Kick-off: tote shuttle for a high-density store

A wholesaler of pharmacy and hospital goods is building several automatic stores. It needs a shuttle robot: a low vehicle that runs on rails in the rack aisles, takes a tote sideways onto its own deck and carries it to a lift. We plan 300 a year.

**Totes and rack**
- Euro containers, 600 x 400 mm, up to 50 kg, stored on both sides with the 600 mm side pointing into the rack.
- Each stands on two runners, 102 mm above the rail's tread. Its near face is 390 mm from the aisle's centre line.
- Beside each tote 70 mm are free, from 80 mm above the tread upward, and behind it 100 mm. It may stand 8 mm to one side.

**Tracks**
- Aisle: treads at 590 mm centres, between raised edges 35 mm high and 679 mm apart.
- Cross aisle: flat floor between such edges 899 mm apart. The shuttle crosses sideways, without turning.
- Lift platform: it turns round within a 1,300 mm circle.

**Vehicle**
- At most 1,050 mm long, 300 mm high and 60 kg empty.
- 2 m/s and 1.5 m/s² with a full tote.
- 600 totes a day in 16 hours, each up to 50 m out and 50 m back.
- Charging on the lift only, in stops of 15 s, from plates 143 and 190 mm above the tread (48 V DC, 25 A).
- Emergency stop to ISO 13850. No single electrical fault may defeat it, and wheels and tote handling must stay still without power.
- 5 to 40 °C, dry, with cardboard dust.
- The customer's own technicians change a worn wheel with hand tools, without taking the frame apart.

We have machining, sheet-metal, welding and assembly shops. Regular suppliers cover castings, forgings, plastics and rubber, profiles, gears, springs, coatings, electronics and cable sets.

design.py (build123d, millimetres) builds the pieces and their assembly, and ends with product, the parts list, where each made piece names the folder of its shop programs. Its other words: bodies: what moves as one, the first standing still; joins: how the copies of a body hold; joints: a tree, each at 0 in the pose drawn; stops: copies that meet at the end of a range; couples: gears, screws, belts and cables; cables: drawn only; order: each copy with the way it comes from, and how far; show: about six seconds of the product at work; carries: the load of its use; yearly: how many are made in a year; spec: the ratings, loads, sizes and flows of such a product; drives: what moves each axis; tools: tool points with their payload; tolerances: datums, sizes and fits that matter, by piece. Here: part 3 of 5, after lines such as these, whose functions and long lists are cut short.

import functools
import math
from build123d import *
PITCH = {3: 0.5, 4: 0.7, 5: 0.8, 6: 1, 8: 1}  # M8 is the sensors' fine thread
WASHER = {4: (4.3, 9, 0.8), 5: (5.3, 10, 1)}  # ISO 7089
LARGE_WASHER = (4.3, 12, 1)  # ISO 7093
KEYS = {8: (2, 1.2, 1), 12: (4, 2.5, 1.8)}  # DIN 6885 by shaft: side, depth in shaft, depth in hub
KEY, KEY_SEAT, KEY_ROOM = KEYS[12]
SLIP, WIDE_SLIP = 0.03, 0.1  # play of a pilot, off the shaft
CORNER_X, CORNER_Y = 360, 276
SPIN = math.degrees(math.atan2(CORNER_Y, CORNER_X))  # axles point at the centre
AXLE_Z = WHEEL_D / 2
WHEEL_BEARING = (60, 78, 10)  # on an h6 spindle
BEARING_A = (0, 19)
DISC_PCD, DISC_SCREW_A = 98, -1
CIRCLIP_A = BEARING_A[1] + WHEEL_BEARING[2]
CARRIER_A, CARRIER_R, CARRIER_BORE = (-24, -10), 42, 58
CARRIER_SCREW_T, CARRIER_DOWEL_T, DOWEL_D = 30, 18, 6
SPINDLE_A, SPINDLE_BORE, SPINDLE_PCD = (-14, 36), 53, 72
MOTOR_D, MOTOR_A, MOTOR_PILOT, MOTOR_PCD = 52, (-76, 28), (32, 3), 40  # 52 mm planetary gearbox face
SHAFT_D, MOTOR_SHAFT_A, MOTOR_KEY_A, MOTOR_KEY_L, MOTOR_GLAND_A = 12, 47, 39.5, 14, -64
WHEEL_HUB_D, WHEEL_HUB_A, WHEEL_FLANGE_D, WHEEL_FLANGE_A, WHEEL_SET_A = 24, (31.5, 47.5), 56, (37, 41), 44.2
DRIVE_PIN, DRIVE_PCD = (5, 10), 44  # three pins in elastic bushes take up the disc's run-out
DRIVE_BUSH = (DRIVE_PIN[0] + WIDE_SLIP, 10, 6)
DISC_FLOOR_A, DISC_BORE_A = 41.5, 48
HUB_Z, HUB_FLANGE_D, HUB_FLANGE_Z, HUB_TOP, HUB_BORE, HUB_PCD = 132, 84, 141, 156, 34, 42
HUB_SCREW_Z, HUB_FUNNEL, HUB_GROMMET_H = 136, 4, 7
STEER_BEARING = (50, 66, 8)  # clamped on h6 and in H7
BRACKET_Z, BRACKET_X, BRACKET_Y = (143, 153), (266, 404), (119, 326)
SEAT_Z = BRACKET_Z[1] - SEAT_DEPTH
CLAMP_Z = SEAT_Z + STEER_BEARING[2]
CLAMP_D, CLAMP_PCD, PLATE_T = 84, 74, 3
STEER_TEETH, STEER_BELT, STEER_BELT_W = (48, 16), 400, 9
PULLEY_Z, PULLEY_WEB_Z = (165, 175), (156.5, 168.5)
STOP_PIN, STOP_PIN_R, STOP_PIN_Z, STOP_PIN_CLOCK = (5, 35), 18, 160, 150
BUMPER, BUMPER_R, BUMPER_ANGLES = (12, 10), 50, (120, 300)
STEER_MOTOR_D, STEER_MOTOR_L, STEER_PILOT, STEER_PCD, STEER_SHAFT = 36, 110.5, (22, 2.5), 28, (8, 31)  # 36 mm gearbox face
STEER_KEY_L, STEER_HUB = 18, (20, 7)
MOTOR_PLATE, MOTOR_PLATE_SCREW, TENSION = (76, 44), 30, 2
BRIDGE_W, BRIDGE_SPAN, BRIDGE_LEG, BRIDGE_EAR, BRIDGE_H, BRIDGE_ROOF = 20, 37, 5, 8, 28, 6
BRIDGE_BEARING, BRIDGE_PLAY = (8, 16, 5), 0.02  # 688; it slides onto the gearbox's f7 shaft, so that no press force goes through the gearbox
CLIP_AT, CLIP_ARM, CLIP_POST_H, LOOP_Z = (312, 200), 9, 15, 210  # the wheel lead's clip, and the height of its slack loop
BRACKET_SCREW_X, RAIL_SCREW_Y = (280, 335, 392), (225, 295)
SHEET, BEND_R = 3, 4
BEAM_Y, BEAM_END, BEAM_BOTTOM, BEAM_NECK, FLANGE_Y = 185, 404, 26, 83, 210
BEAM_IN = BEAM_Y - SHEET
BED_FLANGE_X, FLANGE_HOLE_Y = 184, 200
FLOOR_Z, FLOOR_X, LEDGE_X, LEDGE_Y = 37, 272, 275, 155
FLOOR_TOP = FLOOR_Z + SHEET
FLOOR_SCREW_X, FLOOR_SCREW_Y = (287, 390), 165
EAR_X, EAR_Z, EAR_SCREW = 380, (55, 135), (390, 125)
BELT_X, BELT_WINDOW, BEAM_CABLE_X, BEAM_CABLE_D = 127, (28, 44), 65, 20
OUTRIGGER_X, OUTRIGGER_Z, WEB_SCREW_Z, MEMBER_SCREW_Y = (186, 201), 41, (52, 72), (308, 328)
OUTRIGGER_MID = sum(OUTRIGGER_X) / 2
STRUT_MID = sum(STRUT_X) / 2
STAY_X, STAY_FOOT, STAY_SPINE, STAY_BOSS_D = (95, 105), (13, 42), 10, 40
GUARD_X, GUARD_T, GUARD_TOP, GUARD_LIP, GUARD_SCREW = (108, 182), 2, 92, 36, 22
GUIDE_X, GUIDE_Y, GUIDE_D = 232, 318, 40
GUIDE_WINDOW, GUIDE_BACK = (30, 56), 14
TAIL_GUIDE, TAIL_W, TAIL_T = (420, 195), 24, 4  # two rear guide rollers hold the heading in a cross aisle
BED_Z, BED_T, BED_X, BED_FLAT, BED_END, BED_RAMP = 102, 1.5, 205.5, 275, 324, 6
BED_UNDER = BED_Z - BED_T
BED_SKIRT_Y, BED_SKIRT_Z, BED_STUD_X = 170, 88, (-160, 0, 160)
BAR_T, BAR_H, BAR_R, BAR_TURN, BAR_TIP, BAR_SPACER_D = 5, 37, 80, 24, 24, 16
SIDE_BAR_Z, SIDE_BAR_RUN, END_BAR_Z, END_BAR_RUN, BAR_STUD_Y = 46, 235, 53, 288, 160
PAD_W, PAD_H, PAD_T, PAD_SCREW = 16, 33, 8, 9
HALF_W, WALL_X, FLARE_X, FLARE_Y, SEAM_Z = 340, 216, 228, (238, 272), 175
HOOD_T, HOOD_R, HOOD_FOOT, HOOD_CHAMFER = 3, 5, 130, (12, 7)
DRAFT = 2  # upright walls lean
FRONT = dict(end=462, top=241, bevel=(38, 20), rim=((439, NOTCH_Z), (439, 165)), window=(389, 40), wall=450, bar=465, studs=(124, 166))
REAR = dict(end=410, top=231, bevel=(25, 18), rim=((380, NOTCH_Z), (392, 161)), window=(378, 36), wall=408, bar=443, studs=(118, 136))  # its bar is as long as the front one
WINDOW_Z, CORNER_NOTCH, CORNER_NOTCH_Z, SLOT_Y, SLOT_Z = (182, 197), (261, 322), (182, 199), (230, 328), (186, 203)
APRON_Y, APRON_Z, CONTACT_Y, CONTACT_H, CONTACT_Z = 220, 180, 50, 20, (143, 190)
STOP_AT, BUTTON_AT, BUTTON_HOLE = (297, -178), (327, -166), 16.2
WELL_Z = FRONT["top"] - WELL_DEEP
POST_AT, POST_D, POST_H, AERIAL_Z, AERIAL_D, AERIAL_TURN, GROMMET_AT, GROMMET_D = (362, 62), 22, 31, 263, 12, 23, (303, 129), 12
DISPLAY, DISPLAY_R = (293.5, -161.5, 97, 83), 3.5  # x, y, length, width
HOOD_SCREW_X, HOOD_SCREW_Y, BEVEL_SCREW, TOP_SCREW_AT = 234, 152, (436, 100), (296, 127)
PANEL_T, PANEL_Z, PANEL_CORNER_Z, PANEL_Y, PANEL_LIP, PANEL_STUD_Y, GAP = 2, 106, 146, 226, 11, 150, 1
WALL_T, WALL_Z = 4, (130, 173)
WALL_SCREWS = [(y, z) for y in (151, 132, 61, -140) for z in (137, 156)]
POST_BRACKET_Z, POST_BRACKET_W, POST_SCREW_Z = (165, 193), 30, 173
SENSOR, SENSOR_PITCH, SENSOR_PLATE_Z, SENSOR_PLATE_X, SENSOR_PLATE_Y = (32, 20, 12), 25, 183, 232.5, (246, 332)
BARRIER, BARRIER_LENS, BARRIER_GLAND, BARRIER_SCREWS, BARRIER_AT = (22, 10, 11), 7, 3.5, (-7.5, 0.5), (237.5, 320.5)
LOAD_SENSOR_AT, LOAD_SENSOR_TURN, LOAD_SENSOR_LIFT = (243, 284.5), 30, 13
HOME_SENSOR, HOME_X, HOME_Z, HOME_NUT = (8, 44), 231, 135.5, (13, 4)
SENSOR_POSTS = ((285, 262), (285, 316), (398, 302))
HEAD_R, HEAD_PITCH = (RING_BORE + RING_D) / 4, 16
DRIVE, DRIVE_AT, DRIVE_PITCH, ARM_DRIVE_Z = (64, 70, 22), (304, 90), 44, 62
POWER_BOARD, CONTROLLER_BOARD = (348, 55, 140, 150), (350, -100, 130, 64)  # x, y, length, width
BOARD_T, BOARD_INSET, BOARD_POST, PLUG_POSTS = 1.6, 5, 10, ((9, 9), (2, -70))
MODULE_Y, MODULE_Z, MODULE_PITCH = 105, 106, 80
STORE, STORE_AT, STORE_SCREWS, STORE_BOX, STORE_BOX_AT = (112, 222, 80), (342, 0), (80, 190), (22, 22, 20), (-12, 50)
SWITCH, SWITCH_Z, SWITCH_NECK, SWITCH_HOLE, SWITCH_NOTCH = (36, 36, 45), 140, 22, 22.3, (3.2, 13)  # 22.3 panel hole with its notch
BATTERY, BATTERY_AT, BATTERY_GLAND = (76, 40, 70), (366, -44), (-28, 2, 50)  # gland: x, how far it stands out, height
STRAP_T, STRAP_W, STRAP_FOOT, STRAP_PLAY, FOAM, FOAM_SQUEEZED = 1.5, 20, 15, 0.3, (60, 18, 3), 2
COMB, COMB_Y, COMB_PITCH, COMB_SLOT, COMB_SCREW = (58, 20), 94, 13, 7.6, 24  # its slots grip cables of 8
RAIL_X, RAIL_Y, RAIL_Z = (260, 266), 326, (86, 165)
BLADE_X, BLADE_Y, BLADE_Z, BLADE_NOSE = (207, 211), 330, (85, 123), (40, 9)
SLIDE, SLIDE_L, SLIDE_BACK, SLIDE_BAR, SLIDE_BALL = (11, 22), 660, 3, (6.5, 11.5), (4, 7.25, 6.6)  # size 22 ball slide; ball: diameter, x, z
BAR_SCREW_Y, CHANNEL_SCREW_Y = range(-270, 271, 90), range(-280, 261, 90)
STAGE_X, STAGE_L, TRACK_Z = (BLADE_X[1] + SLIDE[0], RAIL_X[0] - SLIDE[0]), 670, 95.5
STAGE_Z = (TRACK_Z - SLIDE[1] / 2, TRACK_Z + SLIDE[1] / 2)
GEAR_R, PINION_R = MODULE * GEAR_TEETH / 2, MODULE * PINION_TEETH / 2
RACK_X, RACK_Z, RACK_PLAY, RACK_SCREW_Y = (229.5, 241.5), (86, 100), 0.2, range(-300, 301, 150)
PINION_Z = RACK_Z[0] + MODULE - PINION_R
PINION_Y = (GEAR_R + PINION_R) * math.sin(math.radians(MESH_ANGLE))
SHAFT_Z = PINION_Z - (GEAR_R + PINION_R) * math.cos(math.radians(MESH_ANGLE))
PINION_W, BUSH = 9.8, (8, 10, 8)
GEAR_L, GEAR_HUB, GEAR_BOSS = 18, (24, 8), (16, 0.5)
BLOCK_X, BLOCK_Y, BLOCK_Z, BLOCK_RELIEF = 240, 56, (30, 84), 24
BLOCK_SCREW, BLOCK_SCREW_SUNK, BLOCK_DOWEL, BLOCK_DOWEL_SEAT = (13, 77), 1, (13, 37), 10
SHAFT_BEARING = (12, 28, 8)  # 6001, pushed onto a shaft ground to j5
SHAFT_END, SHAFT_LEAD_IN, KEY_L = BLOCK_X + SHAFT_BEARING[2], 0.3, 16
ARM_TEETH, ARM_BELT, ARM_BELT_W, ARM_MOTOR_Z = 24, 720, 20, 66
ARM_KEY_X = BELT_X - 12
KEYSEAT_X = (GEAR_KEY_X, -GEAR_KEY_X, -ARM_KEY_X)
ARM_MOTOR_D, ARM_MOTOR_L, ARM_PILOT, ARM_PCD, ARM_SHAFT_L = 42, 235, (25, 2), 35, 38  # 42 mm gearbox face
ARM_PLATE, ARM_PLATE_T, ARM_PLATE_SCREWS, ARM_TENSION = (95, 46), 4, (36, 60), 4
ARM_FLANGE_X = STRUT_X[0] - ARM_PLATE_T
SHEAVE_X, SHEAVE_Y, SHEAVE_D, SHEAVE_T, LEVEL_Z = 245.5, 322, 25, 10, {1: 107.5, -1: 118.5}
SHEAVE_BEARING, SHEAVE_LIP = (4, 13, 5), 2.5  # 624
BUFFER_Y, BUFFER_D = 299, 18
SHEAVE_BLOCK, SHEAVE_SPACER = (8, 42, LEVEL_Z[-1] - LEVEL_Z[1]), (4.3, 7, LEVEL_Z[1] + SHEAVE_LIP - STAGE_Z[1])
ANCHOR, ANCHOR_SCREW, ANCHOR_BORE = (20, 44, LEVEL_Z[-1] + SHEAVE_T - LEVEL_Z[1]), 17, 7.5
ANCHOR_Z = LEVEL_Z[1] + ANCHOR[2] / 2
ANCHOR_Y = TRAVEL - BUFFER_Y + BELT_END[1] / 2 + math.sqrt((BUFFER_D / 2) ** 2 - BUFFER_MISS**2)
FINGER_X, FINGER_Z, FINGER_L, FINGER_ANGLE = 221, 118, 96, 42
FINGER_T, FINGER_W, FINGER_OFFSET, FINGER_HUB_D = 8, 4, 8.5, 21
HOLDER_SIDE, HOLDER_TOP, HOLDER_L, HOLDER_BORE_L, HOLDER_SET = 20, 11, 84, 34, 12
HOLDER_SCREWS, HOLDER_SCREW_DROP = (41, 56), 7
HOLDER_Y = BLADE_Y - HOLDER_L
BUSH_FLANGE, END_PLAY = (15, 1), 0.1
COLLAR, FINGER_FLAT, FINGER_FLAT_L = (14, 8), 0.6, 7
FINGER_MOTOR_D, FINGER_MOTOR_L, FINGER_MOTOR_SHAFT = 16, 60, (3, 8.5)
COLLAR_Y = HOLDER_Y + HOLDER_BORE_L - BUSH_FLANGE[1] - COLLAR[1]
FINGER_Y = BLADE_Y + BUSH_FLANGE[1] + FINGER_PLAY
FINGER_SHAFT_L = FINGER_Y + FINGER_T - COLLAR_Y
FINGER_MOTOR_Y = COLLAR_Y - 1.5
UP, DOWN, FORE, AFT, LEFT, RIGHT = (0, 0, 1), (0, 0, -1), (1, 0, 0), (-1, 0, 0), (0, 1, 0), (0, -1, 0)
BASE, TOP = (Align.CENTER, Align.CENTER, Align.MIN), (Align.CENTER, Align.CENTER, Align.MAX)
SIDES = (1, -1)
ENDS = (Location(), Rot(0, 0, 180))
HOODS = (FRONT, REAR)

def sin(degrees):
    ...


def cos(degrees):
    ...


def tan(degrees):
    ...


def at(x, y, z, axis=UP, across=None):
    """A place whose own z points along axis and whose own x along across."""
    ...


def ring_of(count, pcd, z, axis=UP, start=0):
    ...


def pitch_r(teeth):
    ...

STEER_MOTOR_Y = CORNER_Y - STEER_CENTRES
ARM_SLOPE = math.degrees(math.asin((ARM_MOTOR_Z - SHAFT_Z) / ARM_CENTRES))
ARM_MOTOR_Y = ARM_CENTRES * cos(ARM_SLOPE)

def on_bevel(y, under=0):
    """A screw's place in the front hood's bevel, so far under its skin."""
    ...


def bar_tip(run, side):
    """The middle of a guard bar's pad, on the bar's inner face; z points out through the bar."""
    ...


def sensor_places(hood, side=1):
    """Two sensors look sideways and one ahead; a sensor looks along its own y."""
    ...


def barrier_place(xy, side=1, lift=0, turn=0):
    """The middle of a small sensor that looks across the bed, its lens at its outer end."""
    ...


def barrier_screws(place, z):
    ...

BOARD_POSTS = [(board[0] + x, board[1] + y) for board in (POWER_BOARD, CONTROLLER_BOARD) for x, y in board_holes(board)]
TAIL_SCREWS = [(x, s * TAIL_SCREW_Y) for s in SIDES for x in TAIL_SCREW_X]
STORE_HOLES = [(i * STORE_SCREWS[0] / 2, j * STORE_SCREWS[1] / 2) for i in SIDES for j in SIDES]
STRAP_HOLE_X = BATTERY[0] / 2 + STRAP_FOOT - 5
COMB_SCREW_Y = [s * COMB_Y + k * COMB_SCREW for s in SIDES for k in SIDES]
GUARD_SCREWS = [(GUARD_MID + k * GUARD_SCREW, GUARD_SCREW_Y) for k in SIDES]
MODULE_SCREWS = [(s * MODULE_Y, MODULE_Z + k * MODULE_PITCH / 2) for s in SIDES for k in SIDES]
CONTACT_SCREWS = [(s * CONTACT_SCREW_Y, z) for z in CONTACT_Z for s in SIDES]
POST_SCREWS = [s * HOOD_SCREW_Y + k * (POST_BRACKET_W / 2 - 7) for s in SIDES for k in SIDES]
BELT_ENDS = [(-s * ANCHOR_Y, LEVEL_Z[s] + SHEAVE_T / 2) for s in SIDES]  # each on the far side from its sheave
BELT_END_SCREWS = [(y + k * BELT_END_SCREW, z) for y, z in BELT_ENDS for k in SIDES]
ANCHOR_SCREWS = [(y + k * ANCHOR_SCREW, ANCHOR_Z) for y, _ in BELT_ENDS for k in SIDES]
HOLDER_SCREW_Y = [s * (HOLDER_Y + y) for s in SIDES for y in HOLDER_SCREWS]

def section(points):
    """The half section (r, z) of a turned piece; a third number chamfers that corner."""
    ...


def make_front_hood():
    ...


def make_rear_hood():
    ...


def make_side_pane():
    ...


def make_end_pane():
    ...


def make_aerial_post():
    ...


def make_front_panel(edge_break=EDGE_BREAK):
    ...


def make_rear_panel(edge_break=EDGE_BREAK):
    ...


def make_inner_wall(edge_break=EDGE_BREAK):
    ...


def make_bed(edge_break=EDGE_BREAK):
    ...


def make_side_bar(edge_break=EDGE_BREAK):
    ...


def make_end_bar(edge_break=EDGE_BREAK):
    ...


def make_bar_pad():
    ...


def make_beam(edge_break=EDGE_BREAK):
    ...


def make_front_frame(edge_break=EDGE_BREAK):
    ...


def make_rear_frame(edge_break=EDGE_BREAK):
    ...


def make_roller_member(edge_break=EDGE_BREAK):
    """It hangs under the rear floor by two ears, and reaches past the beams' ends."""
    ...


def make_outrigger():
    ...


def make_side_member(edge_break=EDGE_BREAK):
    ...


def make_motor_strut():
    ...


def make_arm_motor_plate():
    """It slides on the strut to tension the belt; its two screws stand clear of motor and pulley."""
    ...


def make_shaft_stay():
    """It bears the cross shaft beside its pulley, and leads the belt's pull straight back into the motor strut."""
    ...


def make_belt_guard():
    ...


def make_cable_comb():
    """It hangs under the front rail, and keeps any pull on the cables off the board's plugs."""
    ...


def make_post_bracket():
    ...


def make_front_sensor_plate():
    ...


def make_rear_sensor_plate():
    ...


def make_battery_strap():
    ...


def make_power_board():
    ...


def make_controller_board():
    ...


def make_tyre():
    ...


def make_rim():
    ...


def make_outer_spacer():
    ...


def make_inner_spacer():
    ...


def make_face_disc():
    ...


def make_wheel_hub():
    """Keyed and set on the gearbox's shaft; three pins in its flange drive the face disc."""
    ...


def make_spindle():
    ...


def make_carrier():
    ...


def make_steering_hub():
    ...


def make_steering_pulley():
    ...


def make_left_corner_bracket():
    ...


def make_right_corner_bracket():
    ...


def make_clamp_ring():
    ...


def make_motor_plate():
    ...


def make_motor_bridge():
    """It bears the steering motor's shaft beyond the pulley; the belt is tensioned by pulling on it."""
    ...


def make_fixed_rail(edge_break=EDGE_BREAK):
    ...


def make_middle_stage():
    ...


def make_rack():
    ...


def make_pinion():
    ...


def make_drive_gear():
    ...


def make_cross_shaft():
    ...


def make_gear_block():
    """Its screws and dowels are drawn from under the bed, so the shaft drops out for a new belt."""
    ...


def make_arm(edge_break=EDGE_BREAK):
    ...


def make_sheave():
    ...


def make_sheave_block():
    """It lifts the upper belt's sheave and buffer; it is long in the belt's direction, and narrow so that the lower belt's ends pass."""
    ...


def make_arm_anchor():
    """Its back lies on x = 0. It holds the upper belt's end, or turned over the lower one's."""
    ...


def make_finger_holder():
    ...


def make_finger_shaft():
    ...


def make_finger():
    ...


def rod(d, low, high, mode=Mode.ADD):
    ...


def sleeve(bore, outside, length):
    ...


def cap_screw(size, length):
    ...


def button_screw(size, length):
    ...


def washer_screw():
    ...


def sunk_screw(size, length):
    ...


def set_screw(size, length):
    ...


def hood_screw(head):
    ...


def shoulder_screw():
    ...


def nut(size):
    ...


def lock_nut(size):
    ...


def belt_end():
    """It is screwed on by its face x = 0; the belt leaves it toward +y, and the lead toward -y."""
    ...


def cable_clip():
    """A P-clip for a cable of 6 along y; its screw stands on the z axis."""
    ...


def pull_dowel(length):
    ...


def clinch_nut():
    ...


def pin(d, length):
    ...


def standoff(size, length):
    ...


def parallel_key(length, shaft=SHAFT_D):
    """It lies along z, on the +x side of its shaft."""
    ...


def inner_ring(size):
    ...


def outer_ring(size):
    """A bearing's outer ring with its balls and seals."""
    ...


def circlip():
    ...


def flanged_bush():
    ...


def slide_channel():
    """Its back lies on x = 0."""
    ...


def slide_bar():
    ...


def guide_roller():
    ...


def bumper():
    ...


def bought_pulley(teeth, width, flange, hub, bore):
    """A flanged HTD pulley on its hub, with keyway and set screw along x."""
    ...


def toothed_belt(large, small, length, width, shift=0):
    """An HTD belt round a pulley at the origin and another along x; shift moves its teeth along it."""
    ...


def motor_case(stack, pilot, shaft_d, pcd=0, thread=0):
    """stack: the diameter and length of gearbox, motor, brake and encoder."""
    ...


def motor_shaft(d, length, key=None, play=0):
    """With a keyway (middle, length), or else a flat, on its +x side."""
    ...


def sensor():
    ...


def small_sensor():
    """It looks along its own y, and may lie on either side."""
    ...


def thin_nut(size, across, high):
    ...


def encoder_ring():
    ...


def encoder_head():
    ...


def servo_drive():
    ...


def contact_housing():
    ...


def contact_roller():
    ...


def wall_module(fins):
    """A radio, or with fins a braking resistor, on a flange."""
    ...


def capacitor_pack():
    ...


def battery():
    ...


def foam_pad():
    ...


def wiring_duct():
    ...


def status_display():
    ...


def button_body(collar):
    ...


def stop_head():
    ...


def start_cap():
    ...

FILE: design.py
def main_switch():
    """The panel's face lies on z = 0; a lug on the neck keeps it from turning."""
    back = -PANEL_T - SHEET
    with BuildPart() as body:
        with Locations((0, 0, back)):
            Box(*SWITCH, align=TOP)
            Box(SWITCH_NOTCH[1] - 0.2, SWITCH_NOTCH[0] - 0.2, SHEET - 0.5, align=(Align.MIN, Align.CENTER, Align.MIN))
        rod(SWITCH_NECK, back, 6)
        rod(8.1, -4, 6, Mode.SUBTRACT)
    return body.part


def switch_knob():
    with BuildPart() as knob:
        revolve(section([(0, -4), (4, -4), (4, 7), (16, 7), (16, 11, 1), (0, 11)]), Axis.Z)
        with BuildSketch(Plane.XY.offset(11)):
            SlotOverall(30, 9)
        extrude(amount=14)
    return knob.part


def grommet(hole, bore, panel):
    with BuildPart() as ring:
        with Locations((0, 0, 1), (0, 0, -panel - 1)):
            Cylinder(hole / 2 + 1.5, 2)
        fillet(ring.edges(), 0.8)
        rod(hole, -panel, 0)
        rod(bore, -panel - 2, 2, Mode.SUBTRACT)
    return ring.part


def aerial():
    """The post holds it at z = 0; its tip points to -z."""
    r = AERIAL_D / 2
    with BuildPart() as whip:
        revolve(section([
            (0, -137), (3.5, -137, 1.5), (4.5, -78), (r, -72), (r, POST_D / 2), (7.5, POST_D / 2), (7.5, 40), (6.5, 42), (6.5, 46), (7.5, 48), (7.5, 66, 2), (3.5, 66), (3, 92), (0, 92),
        ]), Axis.Z)
    return whip.part


# ---- Where the copies go. Corners count front left, front right, rear right, rear left
def each(frames, places):
    return [frame * place for frame in frames for place in places]


def corners(places):
    return [end * place for end in ENDS for s in SIDES for place in places(s)]


def by_hood(places):
    return [end * place for end, hood in zip(ENDS, HOODS) for place in places(hood)]


def on_inside(hood, y=None):
    """The middle of a pane on the inside of a hood: at a side, or at y in its end."""
    z = (WINDOW_Z[0] + SLOT_Z[1]) / 2 + (2 if y else -2)
    back = HOOD_T / cos(DRAFT) + (z - SEAM_Z) * tan(DRAFT)
    if y:
        return [at(hood["end"] - back, s * y, z, (-cos(DRAFT), 0, -sin(DRAFT)), LEFT) for s in SIDES]
    return [at(hood["window"][0], s * (HALF_W - back), z, (0, -s * cos(DRAFT), -sin(DRAFT)), FORE) for s in SIDES]


REAR_END = ENDS[1]
AXES = corners(lambda s: [Pos(CORNER_X, s * CORNER_Y, 0)])
HUBS = corners(lambda s: [Pos(CORNER_X, s * CORNER_Y, 0) * Rot(0, 0, s * SPIN)])
PULLEYS = corners(lambda s: [Pos(CORNER_X, s * CORNER_Y, 0) * Rot(0, 0, s * (SPIN + STOP_PIN_CLOCK))])
AXLES = each(HUBS, [at(0, 0, AXLE_Z, FORE, LEFT)])
STEER_MOTORS = corners(lambda s: [at(CORNER_X, s * STEER_MOTOR_Y, BRACKET_Z[1], UP, (0, -s, 0))])
STEER_PINION_Z = PULLEY_Z[0] - STEER_HUB[1] - 1.5 - BRACKET_Z[1]
STEER_KEY_Z = STEER_PINION_Z + 1 + STEER_KEY_L / 2
STEER_PINIONS = each(STEER_MOTORS, [Pos(0, 0, STEER_PINION_Z)])
BRIDGES = each(STEER_MOTORS, [Pos(0, 0, PLATE_T) * Rot(0, 0, 90)])
WHEEL_HUBS = each(AXLES, [at(0, 0, 0, UP, LEFT)])
CLIPS = corners(lambda s: [Pos(CLIP_AT[0] + CLIP_ARM, s * CLIP_AT[1], BRACKET_Z[1] + CLIP_POST_H)])
SLIDES = each(ENDS, [Pos(STAGE_X[1], 0, TRACK_Z), Pos(STAGE_X[0], 0, TRACK_Z) * Rot(0, 0, 180)])
SIDE_BARS = each(ENDS, [Pos(0, HALF_W, SIDE_BAR_Z)])
END_BARS = by_hood(lambda h: [at(h["bar"], 0, END_BAR_Z, UP, RIGHT)])
PADS = each(SIDE_BARS, [bar_tip(SIDE_BAR_RUN, s) for s in SIDES]) + each(END_BARS, [bar_tip(END_BAR_RUN, s) for s in SIDES])
PINIONS = corners(lambda s: [at(BLOCK_X, s * PINION_Y, PINION_Z, AFT, (0, -sin(math.degrees(s * PINION_Y / PINION_R)), cos(math.degrees(PINION_Y / PINION_R))))])
GEARS = each(ENDS, [at(BLOCK_X - GEAR_L, 0, SHAFT_Z, FORE, UP)])
STAY_BEARING = at(SHAFT_BEARING[2] - STAY_X[1], 0, SHAFT_Z, AFT, UP)
ARM_MOTOR = at(-ARM_FLANGE_X, -ARM_MOTOR_Y, ARM_MOTOR_Z, AFT, UP)
ARM_PULLEYS = [at(20.5 - BELT_X, y, z, AFT, UP) for y, z in ((0, SHAFT_Z), (-ARM_MOTOR_Y, ARM_MOTOR_Z))]
SHEAVES = corners(lambda s: [Pos(SHEAVE_X, s * SHEAVE_Y, LEVEL_Z[s] + SHEAVE_LIP)])
BUFFERS = corners(lambda s: [Pos(SHEAVE_X, s * BUFFER_Y, LEVEL_Z[s] + SHEAVE_LIP)])
HOLDERS = corners(lambda s: [at(FINGER_X, s * HOLDER_Y, FINGER_Z, (0, s, 0), UP)])
FINGER_WAY = Vector(-cos(FINGER_ANGLE), 0, sin(FINGER_ANGLE))
FINGER_SHAFTS = corners(lambda s: [at(FINGER_X, s * COLLAR_Y, FINGER_Z, (0, s, 0), -FINGER_WAY)])
FINGERS = corners(lambda s: [at(FINGER_X, s * (FINGER_Y + FINGER_T / 2), FINGER_Z, RIGHT, FINGER_WAY)])
SENSORS = by_hood(lambda h: [p for s in SIDES for p in sensor_places(h, s)])
BARRIERS = corners(lambda s: [barrier_place(BARRIER_AT, s)])
LOAD_SENSOR = REAR_END * barrier_place(LOAD_SENSOR_AT, -1, LOAD_SENSOR_LIFT, LOAD_SENSOR_TURN)
SWITCH_PLACE = REAR_END * at(REAR["end"], 0, SWITCH_Z, FORE, DOWN)
DRIVES = corners(lambda s: [at(DRIVE_AT[0], s * BEAM_IN, DRIVE_AT[1], (0, -s, 0), (s, 0, 0))]) + [at(0, -BEAM_IN, ARM_DRIVE_Z, LEFT, UP)]
CONTACTS = [Pos(FRONT["wall"] - SHEET, 0, z) for z in CONTACT_Z]
MODULES = [at(FRONT["wall"] - SHEET, s * MODULE_Y, MODULE_Z, AFT, LEFT) for s in SIDES]
STORE_PLACE, BATTERY_PLACE = REAR_END * Pos(*STORE_AT, FLOOR_TOP), Pos(*BATTERY_AT, FLOOR_TOP)
STOP_PLACE, BUTTON_PLACE = Pos(*STOP_AT, WELL_Z), Pos(*BUTTON_AT, WELL_Z)
AERIAL_WAY = (sin(AERIAL_TURN), cos(AERIAL_TURN), 0)
HOOD_POST_H = [h["top"] - HOOD_T - POST_BRACKET_Z[1] for h in HOODS]
TOP_POST_H = REAR["top"] - HOOD_T - BRACKET_Z[1]

if __name__ == "__main__":
    beam, outrigger, side_member, post_bracket, inner_wall = make_beam(), make_outrigger(), make_side_member(), make_post_bracket(), make_inner_wall()
    side_bar, end_bar, bar_pad, side_pane, end_pane = make_side_bar(), make_end_bar(), make_bar_pad(), make_side_pane(), make_end_pane()
    tyre, rim, face_disc, spindle, carrier = make_tyre(), make_rim(), make_face_disc(), make_spindle(), make_carrier()
    outer_spacer, inner_spacer, wheel_hub, motor_bridge = make_outer_spacer(), make_inner_spacer(), make_wheel_hub(), make_motor_bridge()
    steering_hub, steering_pulley, clamp_ring, motor_plate = make_steering_hub(), make_steering_pulley(), make_clamp_ring(), make_motor_plate()
    left_bracket, right_bracket = make_left_corner_bracket(), make_right_corner_bracket()
    front_sensor_plate, rear_sensor_plate = make_front_sensor_plate(), make_rear_sensor_plate()
    fixed_rail, middle_stage, rack, arm, gear_block = make_fixed_rail(), make_middle_stage(), make_rack(), make_arm(), make_gear_block()
    pinion, drive_gear, sheave, arm_anchor = make_pinion(), make_drive_gear(), make_sheave(), make_arm_anchor()
    sheave_block, cable_comb = make_sheave_block(), make_cable_comb()
    finger, finger_shaft, finger_holder = make_finger(), make_finger_shaft(), make_finger_holder()
    wheel_motor = motor_case(((MOTOR_D, 42), (MOTOR_D, 38), (46, 24)), (MOTOR_PILOT[0] - SLIP, MOTOR_PILOT[1] - 0.5), SHAFT_D, MOTOR_PCD, 4)
    steering_motor = motor_case(((STEER_MOTOR_D, 39.5), (STEER_MOTOR_D, 57), (34, 14)), STEER_PILOT, STEER_SHAFT[0], STEER_PCD, 3)
    arm_motor = motor_case(((ARM_MOTOR_D, 75), (ARM_MOTOR_D, 100), (ARM_MOTOR_D, 30), (40, 30)), ARM_PILOT, SHAFT_D, ARM_PCD, 4)
    finger_motor = motor_case(((FINGER_MOTOR_D - SLIP, 23), (15.5, 28), (15, 9)), (6, 1), FINGER_MOTOR_SHAFT[0])
    plate_sides = [Pos(0, 0, SENSOR_PLATE_Z + PLATE_T / 2) * Rot(turn, 0, 0) for turn in (0, 180)]
    belt_ends = lambda x, way: each(ENDS, [at(x, y, z, (0, 0, s * way[0]), way) for s, (y, z) in zip(SIDES, BELT_ENDS)])
    belt_end_screws = lambda x, way: each(ENDS, [at(x, y, z, way) for y, z in BELT_END_SCREWS])
    guides = lambda side, front, rear: each(ENDS, [Pos(s * GUIDE_X, GUIDE_Y, side) for s in SIDES]) + [Pos(FRONT["wall"] - GUIDE_BACK, 0, front)] + [
        REAR_END * Pos(TAIL_GUIDE[0], s * TAIL_GUIDE[1], rear) for s in SIDES
    ]
    plate_top = SENSOR_PLATE_Z + PLATE_T
    shaft_bearings = each(GEARS, [Pos(0, 0, GEAR_L)]) + [STAY_BEARING]
    plate_screws = lambda lift: each(BRIDGES, [Pos(k * MOTOR_PLATE_SCREW, 0, BRIDGE_EAR + lift) for k in SIDES])
    tension_screws = lambda lift: [at(lift - ARM_FLANGE_X, y - ARM_MOTOR_Y, ARM_MOTOR_Z, FORE) for y in ARM_PLATE_SCREWS]
    panel_studs = lambda h, x: [at(x, s * PANEL_STUD_Y, z, AFT) for s in SIDES for z in h["studs"]]
    bar_studs = lambda x: [at(x, s * BAR_STUD_Y, END_BAR_Z + BAR_H / 2, AFT) for s in SIDES]
    bed_studs = lambda z: [at(x, s * FLANGE_HOLE_Y, z, DOWN) for s in SIDES for x in BED_STUD_X]
    hood_posts = [Pos(HOOD_SCREW_X, s * HOOD_SCREW_Y, POST_BRACKET_Z[1]) for s in SIDES]
    duct_screws = lambda y, way: [at(s * STRUT_MID, y, z, way) for s, z in zip(SIDES, WEB_SCREW_Z)]

    assembly = Compound(children=[
        make_front_hood(),  # Front hood-1
        REAR_END * make_rear_hood(),  # Rear hood-1
        *[p * side_pane for p in by_hood(on_inside)],  # Side pane
        *[p * end_pane for p in by_hood(lambda h: on_inside(h, sum(SLOT_Y) / 2))],  # End pane

        *[p * hood_screw(18) for p in by_hood(lambda h: [Pos(HOOD_SCREW_X, s * HOOD_SCREW_Y, h["top"]) for s in SIDES]) + [REAR_END * Pos(*TOP_SCREW_AT, REAR["top"])]],  # Hood screw
        *[on_bevel(s * BEVEL_SCREW[1]) * hood_screw(14) for s in SIDES],  # Bevel screw
        *[on_bevel(s * BEVEL_SCREW[1], HOOD_T + SHEET) * Rot(180, 0, 0) * clinch_nut() for s in SIDES],  # Bevel nut
        *[p * post_bracket for p in corners(lambda s: [Pos(0, s * HOOD_SCREW_Y, 0)])],  # Post bracket
        *[p * cap_screw(4, 10) for p in each(ENDS, [at(RAIL_X[0] - SHEET, y, POST_SCREW_Z, AFT) for y in POST_SCREWS])],  # Post bracket screw
        *[p * at(0, 0, -SHEET, DOWN) * clinch_nut() for p in each(ENDS, hood_posts)],  # Post bracket nut
        *[p * standoff(5, HOOD_POST_H[0]) for p in hood_posts],  # Front hood post
        *[REAR_END * p * standoff(5, HOOD_POST_H[1]) for p in hood_posts],  # Rear hood post
        REAR_END * Pos(*TOP_SCREW_AT, BRACKET_Z[1]) * standoff(5, TOP_POST_H),  # Tall hood post-1
        STOP_PLACE * button_body((20, 5)),  # Stop button-1
        STOP_PLACE * stop_head(),  # Stop button head-1
        STOP_PLACE * Pos(0, 0, -HOOD_T - 4) * sleeve(16, 20, 4),  # Stop button nut-1
        BUTTON_PLACE * button_body((18, 8)),  # Start button-1
        BUTTON_PLACE * start_cap(),  # Start button cap-1
        BUTTON_PLACE * Pos(0, 0, -HOOD_T - 4) * sleeve(16, 20, 4),  # Start button nut-1
        at(*POST_AT, FRONT["top"], UP, AERIAL_WAY) * make_aerial_post(),  # Aerial post-1
        at(*POST_AT, FRONT["top"] - HOOD_T, DOWN) * cap_screw(5, 12),  # Aerial post screw-1
        at(*POST_AT, AERIAL_Z, AERIAL_WAY) * aerial(),  # Aerial-1
        at(*POST_AT, AERIAL_Z, UP, AERIAL_WAY) * at(0, AERIAL_D / 2 + 4, 0, LEFT) * set_screw(4, 4),  # Aerial screw-1
        Pos(*GROMMET_AT, FRONT["top"]) * grommet(GROMMET_D, 3, HOOD_T),  # Grommet-1
        REAR_END * Pos(*DISPLAY[:2], REAR["top"]) * status_display(),  # Status display-1
        make_front_panel(),  # Front panel-1
        *[p * pin(4, 20) for p in panel_studs(FRONT, FRONT["end"])],  # Front panel stud
        *[p * sleeve(4.3, 8, 10) for p in panel_studs(FRONT, FRONT["end"] - PANEL_T)],  # Panel spacer
        REAR_END * make_rear_panel(),  # Rear panel-1
        *[REAR_END * p * pin(4, 10) for p in panel_studs(REAR, REAR["end"])],  # Rear panel stud
        *[p * nut(4) for p in by_hood(lambda h: panel_studs(h, h["wall"] - SHEET))],  # Panel nut
        *[p * inner_wall for p in ENDS],  # Inner wall
        *[p * standoff(4, RAIL_X[0] - WALL_X - WALL_T) for p in each(ENDS, [at(RAIL_X[0], y, z, AFT) for y, z in WALL_SCREWS])],  # Wall standoff
        *[p * sunk_screw(4, 10) for p in each(ENDS, [at(WALL_X, y, z, AFT) for y, z in WALL_SCREWS])],  # Wall screw
        make_bed(),  # Bed-1
        *[p * pin(4, 10) for p in bed_studs(BED_Z)],  # Bed stud
        *[p * nut(4) for p in bed_studs(BED_UNDER - SHEET)],  # Bed nut
        *[p * side_bar for p in SIDE_BARS],  # Side bar
        *[p * sunk_screw(4, 16) for p in each(SIDE_BARS, [at(s * OUTRIGGER_MID, BAR_T, BAR_H / 2, LEFT) for s in SIDES])],  # Side bar screw
        *[p * end_bar for p in END_BARS],  # End bar
        *[p * pin(5, 30) for p in bar_studs(FRONT["bar"] + BAR_T)],  # Front bar stud
        *[REAR_END * p * pin(5, 50) for p in bar_studs(REAR["bar"] + BAR_T)],  # Rear bar stud
        *[p * sleeve(5.3, BAR_SPACER_D, FRONT["bar"] - FRONT["wall"]) for p in bar_studs(FRONT["bar"])],  # Front bar spacer
        *[REAR_END * p * sleeve(5.3, BAR_SPACER_D, REAR["bar"] - REAR["wall"]) for p in bar_studs(REAR["bar"])],  # Rear bar spacer
        *[p * lock_nut(5) for p in by_hood(lambda h: bar_studs(h["wall"] - SHEET))],  # Bar nut
        *[p * bar_pad for p in PADS],  # Bar pad
        *[p * sunk_screw(3, 12) for p in each(PADS, [Pos(k * PAD_SCREW, 0, BAR_T) for k in SIDES])],  # Pad screw
        *[p * beam for p in ENDS],  # Beam
        *[p * clinch_nut() for p in each(ENDS, [at(s * x, FLANGE_HOLE_Y, BRACKET_Z[0] - SHEET, DOWN) for s in SIDES for x in BRACKET_SCREW_X])],  # Beam nut
        at(BEAM_CABLE_X, -BEAM_Y, ARM_DRIVE_Z, RIGHT) * grommet(BEAM_CABLE_D, 6, SHEET),  # Beam grommet-1
        make_front_frame(),  # Front frame-1
        REAR_END * make_rear_frame(),  # Rear frame-1
        *[p * clinch_nut() for p in corners(lambda s: [Pos(x, s * FLOOR_SCREW_Y, FLOOR_TOP) for x in FLOOR_SCREW_X])],  # Floor nut
        *[p * cap_screw(5, 10) for p in corners(lambda s: [at(x, s * FLOOR_SCREW_Y, FLOOR_Z - SHEET, DOWN) for x in FLOOR_SCREW_X])],  # Floor screw
        *[p * clinch_nut() for p in corners(lambda s: [at(EAR_SCREW[0], s * BEAM_Y, EAR_SCREW[1], (0, s, 0))])],  # Ear nut
        *[p * cap_screw(5, 10) for p in corners(lambda s: [at(EAR_SCREW[0], s * (BEAM_IN - SHEET), EAR_SCREW[1], (0, -s, 0))])],  # Ear screw
        *[p * outrigger for p in each(ENDS, [Location(), Pos(-2 * OUTRIGGER_MID, 0, 0)])],  # Outrigger
        *[p * cap_screw(5, 16) for p in each(ENDS, [at(s * OUTRIGGER_MID, BEAM_IN, z, RIGHT) for s in SIDES for z in WEB_SCREW_Z])],  # Outrigger screw
        *[p * side_member for p in ENDS],  # Side member
        *[p * cap_screw(5, 12) for p in each(ENDS, [at(s * OUTRIGGER_MID, y, FLOOR_Z, DOWN) for s in SIDES for y in MEMBER_SCREW_Y])],  # Member screw
        REAR_END * make_roller_member(),  # Roller member-1
        *[REAR_END * Pos(*p, FLOOR_TOP) * clinch_nut() for p in TAIL_SCREWS],  # Roller member nut
        *[REAR_END * at(*p, FLOOR_Z - TAIL_T, DOWN) * cap_screw(5, 10) for p in TAIL_SCREWS],  # Roller member screw
        *[p * guide_roller() for p in guides(FLOOR_Z, FLOOR_Z, FLOOR_Z - TAIL_T)],  # Guide roller
        *[p * lock_nut(6) for p in guides(OUTRIGGER_Z, FLOOR_TOP, FLOOR_Z)],  # Guide roller nut
        *[p * tyre for p in AXLES],  # Tyre
        *[p * rim for p in AXLES],  # Rim
        *[p * outer_spacer for p in AXLES],  # Outer spacer
        *[p * inner_spacer for p in AXLES],  # Inner spacer
        *[p * face_disc for p in AXLES],  # Face disc
        *[p * cap_screw(4, 45) for p in each(AXLES, ring_of(6, DISC_PCD, DISC_SCREW_A, DOWN))],  # Disc screw
        *[p * outer_ring(WHEEL_BEARING) for p in each(AXLES, [Pos(0, 0, a) for a in BEARING_A])],  # Wheel bearing outer ring
        *[p * inner_ring(WHEEL_BEARING) for p in each(AXLES, [Pos(0, 0, a) for a in BEARING_A])],  # Wheel bearing inner ring
        *[p * Pos(0, 0, CIRCLIP_A) * circlip() for p in AXLES],  # Circlip
        *[p * spindle for p in AXLES],  # Spindle
        *[p * Pos(0, 0, MOTOR_A[1]) * wheel_motor for p in AXLES],  # Wheel motor
        *[p * Pos(0, 0, MOTOR_A[1]) * motor_shaft(SHAFT_D, MOTOR_SHAFT_A - MOTOR_A[1], (MOTOR_KEY_A - MOTOR_A[1], MOTOR_KEY_L)) for p in WHEEL_HUBS],  # Wheel motor shaft
        *[p * Pos(0, 0, MOTOR_KEY_A) * parallel_key(MOTOR_KEY_L) for p in WHEEL_HUBS],  # Wheel key
        *[p * wheel_hub for p in WHEEL_HUBS],  # Wheel hub
        *[p * at(SHAFT_D / 2 - KEY_SEAT + KEY + 4, 0, WHEEL_SET_A, FORE) * set_screw(4, 4) for p in WHEEL_HUBS],  # Wheel hub screw
        *[p * pin(*DRIVE_PIN) for p in each(WHEEL_HUBS, ring_of(3, DRIVE_PCD, WHEEL_FLANGE_A[0], start=60))],  # Drive pin
        *[p * sleeve(*DRIVE_BUSH) for p in each(WHEEL_HUBS, ring_of(3, DRIVE_PCD, DISC_BORE_A, DOWN, start=60))],  # Drive bush
        *[p * sunk_screw(4, 16) for p in each(AXLES, ring_of(4, MOTOR_PCD, SPINDLE_A[1], start=45))],  # Wheel motor screw
        *[p * carrier for p in AXLES],  # Carrier
        *[p * cap_screw(4, 20) for p in each(AXLES, ring_of(6, SPINDLE_PCD, CARRIER_A[0], DOWN))],  # Spindle screw
        *[p * steering_hub for p in HUBS],  # Steering hub
        *[p * pin(DOWEL_D, 14) for p in each(HUBS, [Pos(sum(CARRIER_A) / 2, s * CARRIER_DOWEL_T, HUB_Z - 9) for s in SIDES])],  # Hub dowel
        *[p * cap_screw(5, 16) for p in each(HUBS, [Pos(sum(CARRIER_A) / 2, s * CARRIER_SCREW_T, HUB_SCREW_Z) for s in SIDES])],  # Hub screw
        *[p * Pos(0, 0, SEAT_Z) * outer_ring(STEER_BEARING) for p in AXES],  # Steering bearing outer ring
        *[p * Pos(0, 0, SEAT_Z) * inner_ring(STEER_BEARING) for p in AXES],  # Steering bearing inner ring
        *[p * left_bracket for p in ENDS],  # Left corner bracket
        *[p * right_bracket for p in ENDS],  # Right corner bracket
        *[p * cap_screw(5, 16) for p in corners(lambda s: [Pos(x, s * FLANGE_HOLE_Y, BRACKET_Z[1]) for x in BRACKET_SCREW_X])],  # Corner screw
        *[p * cap_screw(5, 16) for p in corners(lambda s: [at(RAIL_X[0], s * y, sum(BRACKET_Z) / 2, AFT) for y in RAIL_SCREW_Y])],  # Rail screw
        *[p * Pos(0, 0, CLAMP_Z) * clamp_ring for p in AXES],  # Clamp ring
        *[p * sunk_screw(3, 10) for p in each(AXES, ring_of(6, CLAMP_PCD, CLAMP_Z + PLATE_T, start=30))],  # Clamp ring screw
        *[p * bumper() for p in corners(lambda s: [Pos(CORNER_X + BUMPER_R * cos(a), s * (CORNER_Y + BUMPER_R * sin(a)), BRACKET_Z[1]) for a in BUMPER_ANGLES])],  # Steering bumper
        *[p * steering_pulley for p in PULLEYS],  # Steering pulley
        *[p * cap_screw(4, 20) for p in each(PULLEYS, ring_of(6, HUB_PCD, PULLEY_WEB_Z[1], start=30))],  # Pulley screw
        *[p * at(STOP_PIN_R, 0, STOP_PIN_Z, FORE) * pin(*STOP_PIN) for p in PULLEYS],  # Stop pin
        *[p * at(0, 0, PULLEY_WEB_Z[1], DOWN) * sleeve(6, HUB_BORE, HUB_GROMMET_H) for p in PULLEYS],  # Hub grommet
        *[p * Pos(0, 0, -CLIP_POST_H) * standoff(4, CLIP_POST_H) for p in CLIPS],  # Clip post
        *[p * cable_clip() for p in CLIPS],  # Cable clip
        *[p * Pos(0, 0, 2) * button_screw(4, 8) for p in CLIPS],  # Clip screw
        *[p * Pos(0, 0, PULLEY_Z[1]) * encoder_ring() for p in PULLEYS],  # Encoder ring
        *[p * Pos(-HEAD_R, 0, SENSOR_PLATE_Z) * encoder_head() for p in AXES],  # Encoder head
        *[p * button_screw(3, 6) for p in each(AXES, [Pos(-HEAD_R, k * HEAD_PITCH / 2, SENSOR_PLATE_Z + PLATE_T) for k in SIDES])],  # Encoder screw
        *[p * Rot(0, 0, 90) * motor_plate for p in STEER_MOTORS],  # Motor plate
        *[p * motor_bridge for p in BRIDGES],  # Motor bridge
        *[p * Pos(0, 0, BRIDGE_H - BRIDGE_BEARING[2]) * outer_ring(BRIDGE_BEARING) for p in BRIDGES],  # Bridge bearing outer ring
        *[p * Pos(0, 0, BRIDGE_H - BRIDGE_BEARING[2]) * inner_ring(BRIDGE_BEARING) for p in BRIDGES],  # Bridge bearing inner ring
        *[p * sleeve(*LARGE_WASHER) for p in plate_screws(0)],  # Motor plate washer
        *[p * cap_screw(4, 20) for p in plate_screws(LARGE_WASHER[2])],  # Motor plate screw
        *[p * steering_motor for p in corners(lambda s: [at(CORNER_X, s * STEER_MOTOR_Y, BRACKET_Z[1], UP, LEFT)])],  # Steering motor
        *[p * motor_shaft(*STEER_SHAFT, (STEER_KEY_Z, STEER_KEY_L), BRIDGE_PLAY) for p in STEER_MOTORS],  # Steering motor shaft
        *[p * Pos(0, 0, STEER_KEY_Z) * parallel_key(STEER_KEY_L, STEER_SHAFT[0]) for p in STEER_MOTORS],  # Steering key
        *[p * button_screw(3, 8) for p in each(STEER_MOTORS, ring_of(4, STEER_PCD, PLATE_T, start=45))],  # Steering motor screw
        *[p * bought_pulley(STEER_TEETH[1], STEER_BELT_W + 1, 28, STEER_HUB, STEER_SHAFT[0]) for p in STEER_PINIONS],  # Motor pulley
        *[p * at(STEER_SHAFT[0] / 2 - KEYS[8][1] + KEYS[8][0] + 4, 0, STEER_HUB[1] / 2, FORE) * set_screw(4, 4) for p in STEER_PINIONS],  # Motor pulley screw
        *[p * toothed_belt(*STEER_TEETH, STEER_BELT, STEER_BELT_W) for p in corners(lambda s: [at(CORNER_X, s * CORNER_Y, sum(PULLEY_Z) / 2, UP, (0, -s, 0))])],  # Steering belt
        *[p * fixed_rail for p in ENDS],  # Fixed rail
        *[p * slide_channel() for p in SLIDES],  # Slide channel
        *[p * slide_bar() for p in SLIDES],  # Slide bar
        *[p * sunk_screw(4, 10) for p in each(SLIDES, [at(SLIDE_BACK, y, 0, FORE) for y in CHANNEL_SCREW_Y])],  # Channel screw
        *[p * sunk_screw(4, 12) for p in each(ENDS, [at(RAIL_X[1], y, TRACK_Z, FORE) for y in BAR_SCREW_Y])],  # Rail slide screw
        *[p * sunk_screw(4, 10) for p in each(ENDS, [at(BLADE_X[0], y, TRACK_Z, AFT) for y in BAR_SCREW_Y])],  # Arm slide screw
        *[p * at(HOME_X, ANCHOR_Y, HOME_Z, FORE) * pin(*HOME_SENSOR) for p in ENDS],  # Home sensor
        *[p * at(RAIL_X[1], ANCHOR_Y, HOME_Z, FORE, LEFT) * thin_nut(HOME_SENSOR[0], *HOME_NUT) for p in ENDS],  # Home sensor nut
        *[p * gear_block for p in ENDS],  # Gear block
        *[p * cap_screw(5, 25) for p in corners(lambda s: [at(BLOCK_X + BLOCK_SCREW_SUNK, s * BLOCK_SCREW[0], BLOCK_SCREW[1], AFT)])],  # Block screw
        *[p * pull_dowel(16) for p in corners(lambda s: [at(RAIL_X[0] - BLOCK_DOWEL_SEAT, s * BLOCK_DOWEL[0], BLOCK_DOWEL[1], FORE)])],  # Block dowel
        REAR_END * make_shaft_stay(),  # Shaft stay-1
        *[at(-STRUT_MID, STAY_FOOT[0] - BEAM_IN, z, LEFT) * cap_screw(4, 25) for z in WEB_SCREW_Z],  # Stay screw
        *[p * outer_ring(SHAFT_BEARING) for p in shaft_bearings],  # Shaft bearing outer ring
        *[p * inner_ring(SHAFT_BEARING) for p in shaft_bearings],  # Shaft bearing inner ring
        *[p * Pos(0, 0, END_PLAY) * pinion for p in PINIONS],  # Pinion
        *[p * Pos(0, 0, 1) * sleeve(*BUSH) for p in PINIONS],  # Pinion bush
        *[p * shoulder_screw() for p in PINIONS],  # Pinion screw
        Pos(0, 0, SHAFT_Z) * make_cross_shaft(),  # Cross shaft-1
        *[p * drive_gear for p in GEARS],  # Drive gear
        *[p * at(SHAFT_D / 2 - KEY_SEAT + KEY + 4, 0, GEAR_HUB[1] / 2, FORE) * set_screw(4, 4) for p in GEARS],  # Gear screw
        *[at(x, y, z, FORE, UP) * parallel_key(KEY_L) for x, y, z in [(x, 0, SHAFT_Z) for x in KEYSEAT_X] + [(-ARM_KEY_X, -ARM_MOTOR_Y, ARM_MOTOR_Z)]],  # Key
        *[p * bought_pulley(ARM_TEETH, ARM_BELT_W + 2, 42, (27, 8), SHAFT_D) for p in ARM_PULLEYS],  # Arm pulley
        *[p * at(SHAFT_D / 2 - KEY_SEAT + KEY + 6, 0, 4, FORE) * set_screw(4, 6) for p in ARM_PULLEYS],  # Arm pulley screw
        at(-BELT_X, 0, SHAFT_Z, AFT, (0, -cos(ARM_SLOPE), sin(ARM_SLOPE))) * toothed_belt(ARM_TEETH, ARM_TEETH, ARM_BELT, ARM_BELT_W, math.radians(ARM_SLOPE) * pitch_r(ARM_TEETH)),  # Arm belt-1
        REAR_END * make_motor_strut(),  # Motor strut-1
        at(-STRUT_MID, -MEMBER_SCREW_Y[1], FLOOR_Z, DOWN) * cap_screw(4, 12),  # Strut screw-1
        REAR_END * make_arm_motor_plate(),  # Arm motor plate-1
        *[p * sleeve(*WASHER[5]) for p in tension_screws(0)],  # Tension washer
        *[p * cap_screw(5, 12) for p in tension_screws(WASHER[5][2])],  # Tension screw
        REAR_END * make_belt_guard(),  # Belt guard-1
        *[REAR_END * at(*p, FLOOR_Z - GUARD_T, DOWN) * button_screw(4, 6) for p in GUARD_SCREWS],  # Guard screw
        ARM_MOTOR * arm_motor,  # Arm motor-1
        ARM_MOTOR * motor_shaft(SHAFT_D, ARM_SHAFT_L, (ARM_KEY_X - ARM_FLANGE_X, KEY_L)),  # Arm motor shaft-1
        *[ARM_MOTOR * p * cap_screw(4, 12) for p in ring_of(4, ARM_PCD, ARM_PLATE_T, start=45)],  # Arm motor screw
        *[p * middle_stage for p in ENDS],  # Middle stage
        *[p * rack for p in ENDS],  # Rack
        *[p * sunk_screw(4, 12) for p in each(ENDS, [Pos(sum(RACK_X) / 2, y, STAGE_Z[1]) for y in RACK_SCREW_Y])],  # Rack screw
        *[p * Pos(0, 0, -SHEAVE_LIP) * sheave for p in SHEAVES],  # Sheave
        *[p * outer_ring(SHEAVE_BEARING) for p in SHEAVES],  # Sheave bearing outer ring
        *[p * inner_ring(SHEAVE_BEARING) for p in SHEAVES],  # Sheave bearing inner ring
        *[p * sleeve(4.2, BUFFER_D, SHEAVE_BEARING[2]) for p in BUFFERS],  # End buffer
        *[p * Pos(SHEAVE_X, -(SHEAVE_Y + BUFFER_Y) / 2, STAGE_Z[1]) * sheave_block for p in ENDS],  # Sheave block
        *[p * Pos(0, 0, -SHEAVE_SPACER[2]) * sleeve(*SHEAVE_SPACER) for p in SHEAVES],  # Sheave spacer
        *[p * Pos(0, 0, -SHEAVE_SPACER[2]) * sleeve(*SHEAVE_SPACER) for p in BUFFERS],  # Buffer spacer
        *[p * Pos(0, 0, SHEAVE_BEARING[2]) * button_screw(4, 16) for p in SHEAVES[::2] + BUFFERS[::2]],  # Low screw
        *[p * Pos(0, 0, SHEAVE_BEARING[2]) * button_screw(4, 30) for p in SHEAVES[1::2] + BUFFERS[1::2]],  # High screw
        *[p * arm for p in ENDS],  # Arm
        *[p * arm_anchor for p in corners(lambda s: [at(BLADE_X[1], -s * ANCHOR_Y, ANCHOR_Z, (0, 0, -s), FORE)])],  # Arm anchor
        *[p * sunk_screw(3, 12) for p in each(ENDS, [at(BLADE_X[0], y, z, AFT) for y, z in ANCHOR_SCREWS])],  # Arm anchor screw
        *[p * belt_end() for p in belt_ends(BLADE_X[1] + ANCHOR[0], FORE)],  # Inner belt end
        *[p * cap_screw(4, 20) for p in belt_end_screws(BLADE_X[1] + ANCHOR_BORE, AFT)],  # Inner end screw
        *[p * belt_end() for p in belt_ends(RAIL_X[0], AFT)],  # Outer belt end
        *[p * sleeve(*WASHER[4]) for p in belt_end_screws(RAIL_X[1], FORE)],  # Outer end washer
        *[p * cap_screw(4, 16) for p in belt_end_screws(RAIL_X[1] + WASHER[4][2], FORE)],  # Outer end screw
        *[p * finger_holder for p in HOLDERS],  # Finger holder
        *[p * sunk_screw(3, 10) for p in each(ENDS, [at(BLADE_X[0], y, FINGER_Z - HOLDER_SCREW_DROP, AFT) for y in HOLDER_SCREW_Y])],  # Holder screw
        *[p * flanged_bush() for p in each(HOLDERS, [at(0, 0, HOLDER_L), at(0, 0, HOLDER_BORE_L, DOWN)])],  # Finger bush
        *[p * Pos(0, 0, FINGER_MOTOR_Y - HOLDER_Y) * Rot(0, 0, -90) * finger_motor for p in HOLDERS],  # Finger motor
        *[p * at(HOLDER_TOP - SLIP / 2, 0, HOLDER_SET, FORE) * set_screw(3, 3) for p in HOLDERS],  # Finger motor screw
        *[p * Pos(0, 0, FINGER_MOTOR_Y - COLLAR_Y) * motor_shaft(*FINGER_MOTOR_SHAFT) for p in FINGER_SHAFTS],  # Finger motor shaft
        *[p * finger_shaft for p in FINGER_SHAFTS],  # Finger shaft
        *[p * at(6, 0, COLLAR[1] / 2, FORE) * set_screw(3, 5) for p in FINGER_SHAFTS],  # Collar screw
        *[p * finger for p in FINGERS],  # Finger
        *[p * at(FINGER_FLAT - BUSH[0] / 2 - 6, 0, 0, AFT) * set_screw(3, 6) for p in FINGERS],  # Finger set screw
        *[p * Pos(0, 0, FINGER_SHAFT_L) * washer_screw() for p in FINGER_SHAFTS],  # Finger screw
        *[p * front_sensor_plate for p in plate_sides],  # Front sensor plate
        *[REAR_END * p * rear_sensor_plate for p in plate_sides],  # Rear sensor plate
        *[p * standoff(3, SENSOR_PLATE_Z - BRACKET_Z[1]) for p in corners(lambda s: [Pos(x, s * y, BRACKET_Z[1]) for x, y in SENSOR_POSTS])],  # Sensor post
        *[p * button_screw(3, 8) for p in corners(lambda s: [Pos(x, s * y, SENSOR_PLATE_Z + PLATE_T) for x, y in SENSOR_POSTS])],  # Sensor plate screw
        *[p * sensor() for p in SENSORS],  # Sensor
        *[p * cap_screw(3, 16) for p in each(SENSORS, [Pos(k * SENSOR_PITCH / 2, 0, SENSOR[2]) for k in SIDES])],  # Sensor screw
        *[p * small_sensor() for p in BARRIERS[:2]],  # Barrier sender
        *[p * small_sensor() for p in BARRIERS[2:]],  # Barrier receiver
        *[p * cap_screw(3, 14) for place in BARRIERS for p in barrier_screws(place, plate_top + BARRIER[2])],  # Barrier screw
        LOAD_SENSOR * small_sensor(),  # Load sensor-1
        *[p * sleeve(3.2, 6, LOAD_SENSOR_LIFT) for p in barrier_screws(LOAD_SENSOR, plate_top)],  # Load sensor spacer
        *[p * cap_screw(3, 30) for p in barrier_screws(LOAD_SENSOR, plate_top + LOAD_SENSOR_LIFT + BARRIER[2])],  # Load sensor screw
        *[p * servo_drive() for p in DRIVES],  # Servo drive
        *[p * cap_screw(4, 10) for p in each(DRIVES, [at(k * DRIVE_PITCH / 2, 0, -SHEET, DOWN) for k in SIDES])],  # Drive screw
        Pos(*POWER_BOARD[:2], FLOOR_TOP + BOARD_POST) * make_power_board(),  # Power board-1
        Pos(*CONTROLLER_BOARD[:2], FLOOR_TOP + BOARD_POST) * make_controller_board(),  # Controller board-1
        *[Pos(*p, FLOOR_TOP) * standoff(3, BOARD_POST) for p in BOARD_POSTS],  # Board post
        *[Pos(*p, FLOOR_TOP + BOARD_POST + BOARD_T) * button_screw(3, 6) for p in BOARD_POSTS],  # Board screw
        *[p * contact_housing() for p in CONTACTS],  # Charging contact
        *[p * contact_roller() for p in CONTACTS],  # Contact roller
        *[at(FRONT["wall"], y, z, FORE) * cap_screw(4, 10) for y, z in CONTACT_SCREWS],  # Contact screw

        MODULES[1] * wall_module(0),  # Radio-1
        MODULES[0] * wall_module(6),  # Braking resistor-1
        *[at(FRONT["wall"] - SHEET - 2, y, z, AFT) * button_screw(3, 6) for y, z in MODULE_SCREWS],  # Module screw
        STORE_PLACE * capacitor_pack(),  # Capacitor pack-1
        *[STORE_PLACE * at(x, y, -SHEET, DOWN) * cap_screw(5, 12) for x, y in STORE_HOLES],  # Pack screw
        SWITCH_PLACE * main_switch(),  # Main switch-1
        SWITCH_PLACE * thin_nut(SWITCH_NECK, 27, 4),  # Main switch nut-1
        SWITCH_PLACE * switch_knob(),  # Main switch knob-1
        BATTERY_PLACE * battery(),  # Battery-1
        BATTERY_PLACE * Pos(0, 0, BATTERY[2]) * foam_pad(),  # Battery pad-1
        BATTERY_PLACE * make_battery_strap(),  # Battery strap-1
        *[BATTERY_PLACE * Pos(s * STRAP_HOLE_X, 0, STRAP_T) * button_screw(3, 6) for s in SIDES],  # Strap screw
        *[Pos(0, s * COMB_Y, 0) * cable_comb for s in SIDES],  # Cable comb
        *[at(sum(RAIL_X) / 2, y, RAIL_Z[0] - COMB[1], DOWN) * cap_screw(3, 25) for y in COMB_SCREW_Y],  # Comb screw
        wiring_duct(),  # Wiring duct-1
        *[p * button_screw(4, 10) for p in duct_screws(BEAM_IN - 2, RIGHT)],  # Duct screw
        *[p * nut(4) for p in duct_screws(BEAM_Y, LEFT)],  # Duct nut
    ])


# ---- The product
CORNER_NAMES, END_NAMES = ("front left", "front right", "rear right", "rear left"), ("front", "rear")
FOLDED, MACHINED, STRONG, STEEL, STAINLESS = "aluminium 5052-H32", "aluminium 6061-T6", "aluminium 7075-T6", "steel C45", "stainless steel 304"
WHITE, BLACK, BRIGHT, BLACKENED = "#f4f4f2 paint", "#1c1d1f paint", "aluminium", "blackened steel"


def made(folder, material, finish, **more):
    return {"folder": folder, "material": material, "finish": finish, **more}


def unit(name, material, finish, grams, *threads, **more):
    return {"bought": name, "material": material, "finish": finish, "grams": grams, **({"threads": list(threads)} if threads else {}), **more}


def thread(male, d, start, end, pitch=None):
    point = lambda p: list(p) if isinstance(p, tuple) else [0, 0, p]
    return {"male": male, "d": d, "pitch": pitch or PITCH[d], "from": point(start), "to": point(end)}


def flange_threads(pcd, d):
    return [thread(False, d, (p.position.X, p.position.Y, 0), (p.position.X, p.position.Y, -2.5 * d)) for p in ring_of(4, pcd, 0, start=45)]


def post(size, length, grams):
    name = f"male-female hexagon standoff M{size} x {length} + {min(2 * size, 8)}"
    return unit(name, "steel", "zinc steel", grams, thread(True, size, 0, -min(2 * size, 8)), thread(False, size, length, length - 2 * size))


def spacer(size, length, outside, metal="aluminium"):
    return {"bought": f"{metal} round spacer M{size} x {length:g}, plain, outside {outside}", "material": metal, "finish": metal}


def both_rings(name, bought, outer, inner):
    return {f"{name} {ring} ring": unit(bought, "bearing steel", "ground steel", grams) for ring, grams in (("outer", outer), ("inner", inner))}


def some(names, group, each_has=1):
    """The copies that belong to one corner, end or side, counted from 0."""
    return [f"{name}-{group * each_has + k + 1}" for name in names.split(", ") for k in range(each_has)]


def one(name, group):
    return f"{name}-{group + 1}"


def joined(names, hosts, how):
    """Each host takes an equal share of the copies."""
    return [[name, hosts[k * len(hosts) // len(names)], how] for k, name in enumerate(names)]


def put(names, way=UP, travel=40):
    return {"put": [names] if isinstance(names, str) else names, "from": [round(v, 4) for v in way], "travel": travel}


def first(name):
    return {"put": [name]}


def group(name, *steps):
    return {"group": name, "steps": list(steps)}


def of_end(end, point):
    """A point or way of the front half, as it lies in this half."""
    x, y, z = point
    return [-x, -y, z] if end else [x, y, z]


def of_corner(c, point):
    x, y, z = point
    return of_end(c // 2, (x, SIDES[c % 2] * y, z))


def against(way):
    return [-v for v in way]


def bracket_of(c):
    return one(("Left", "Right")[c % 2] + " corner bracket", c // 2)


def axle_of(c):
    return of_corner(c, (cos(SPIN), sin(SPIN), 0))
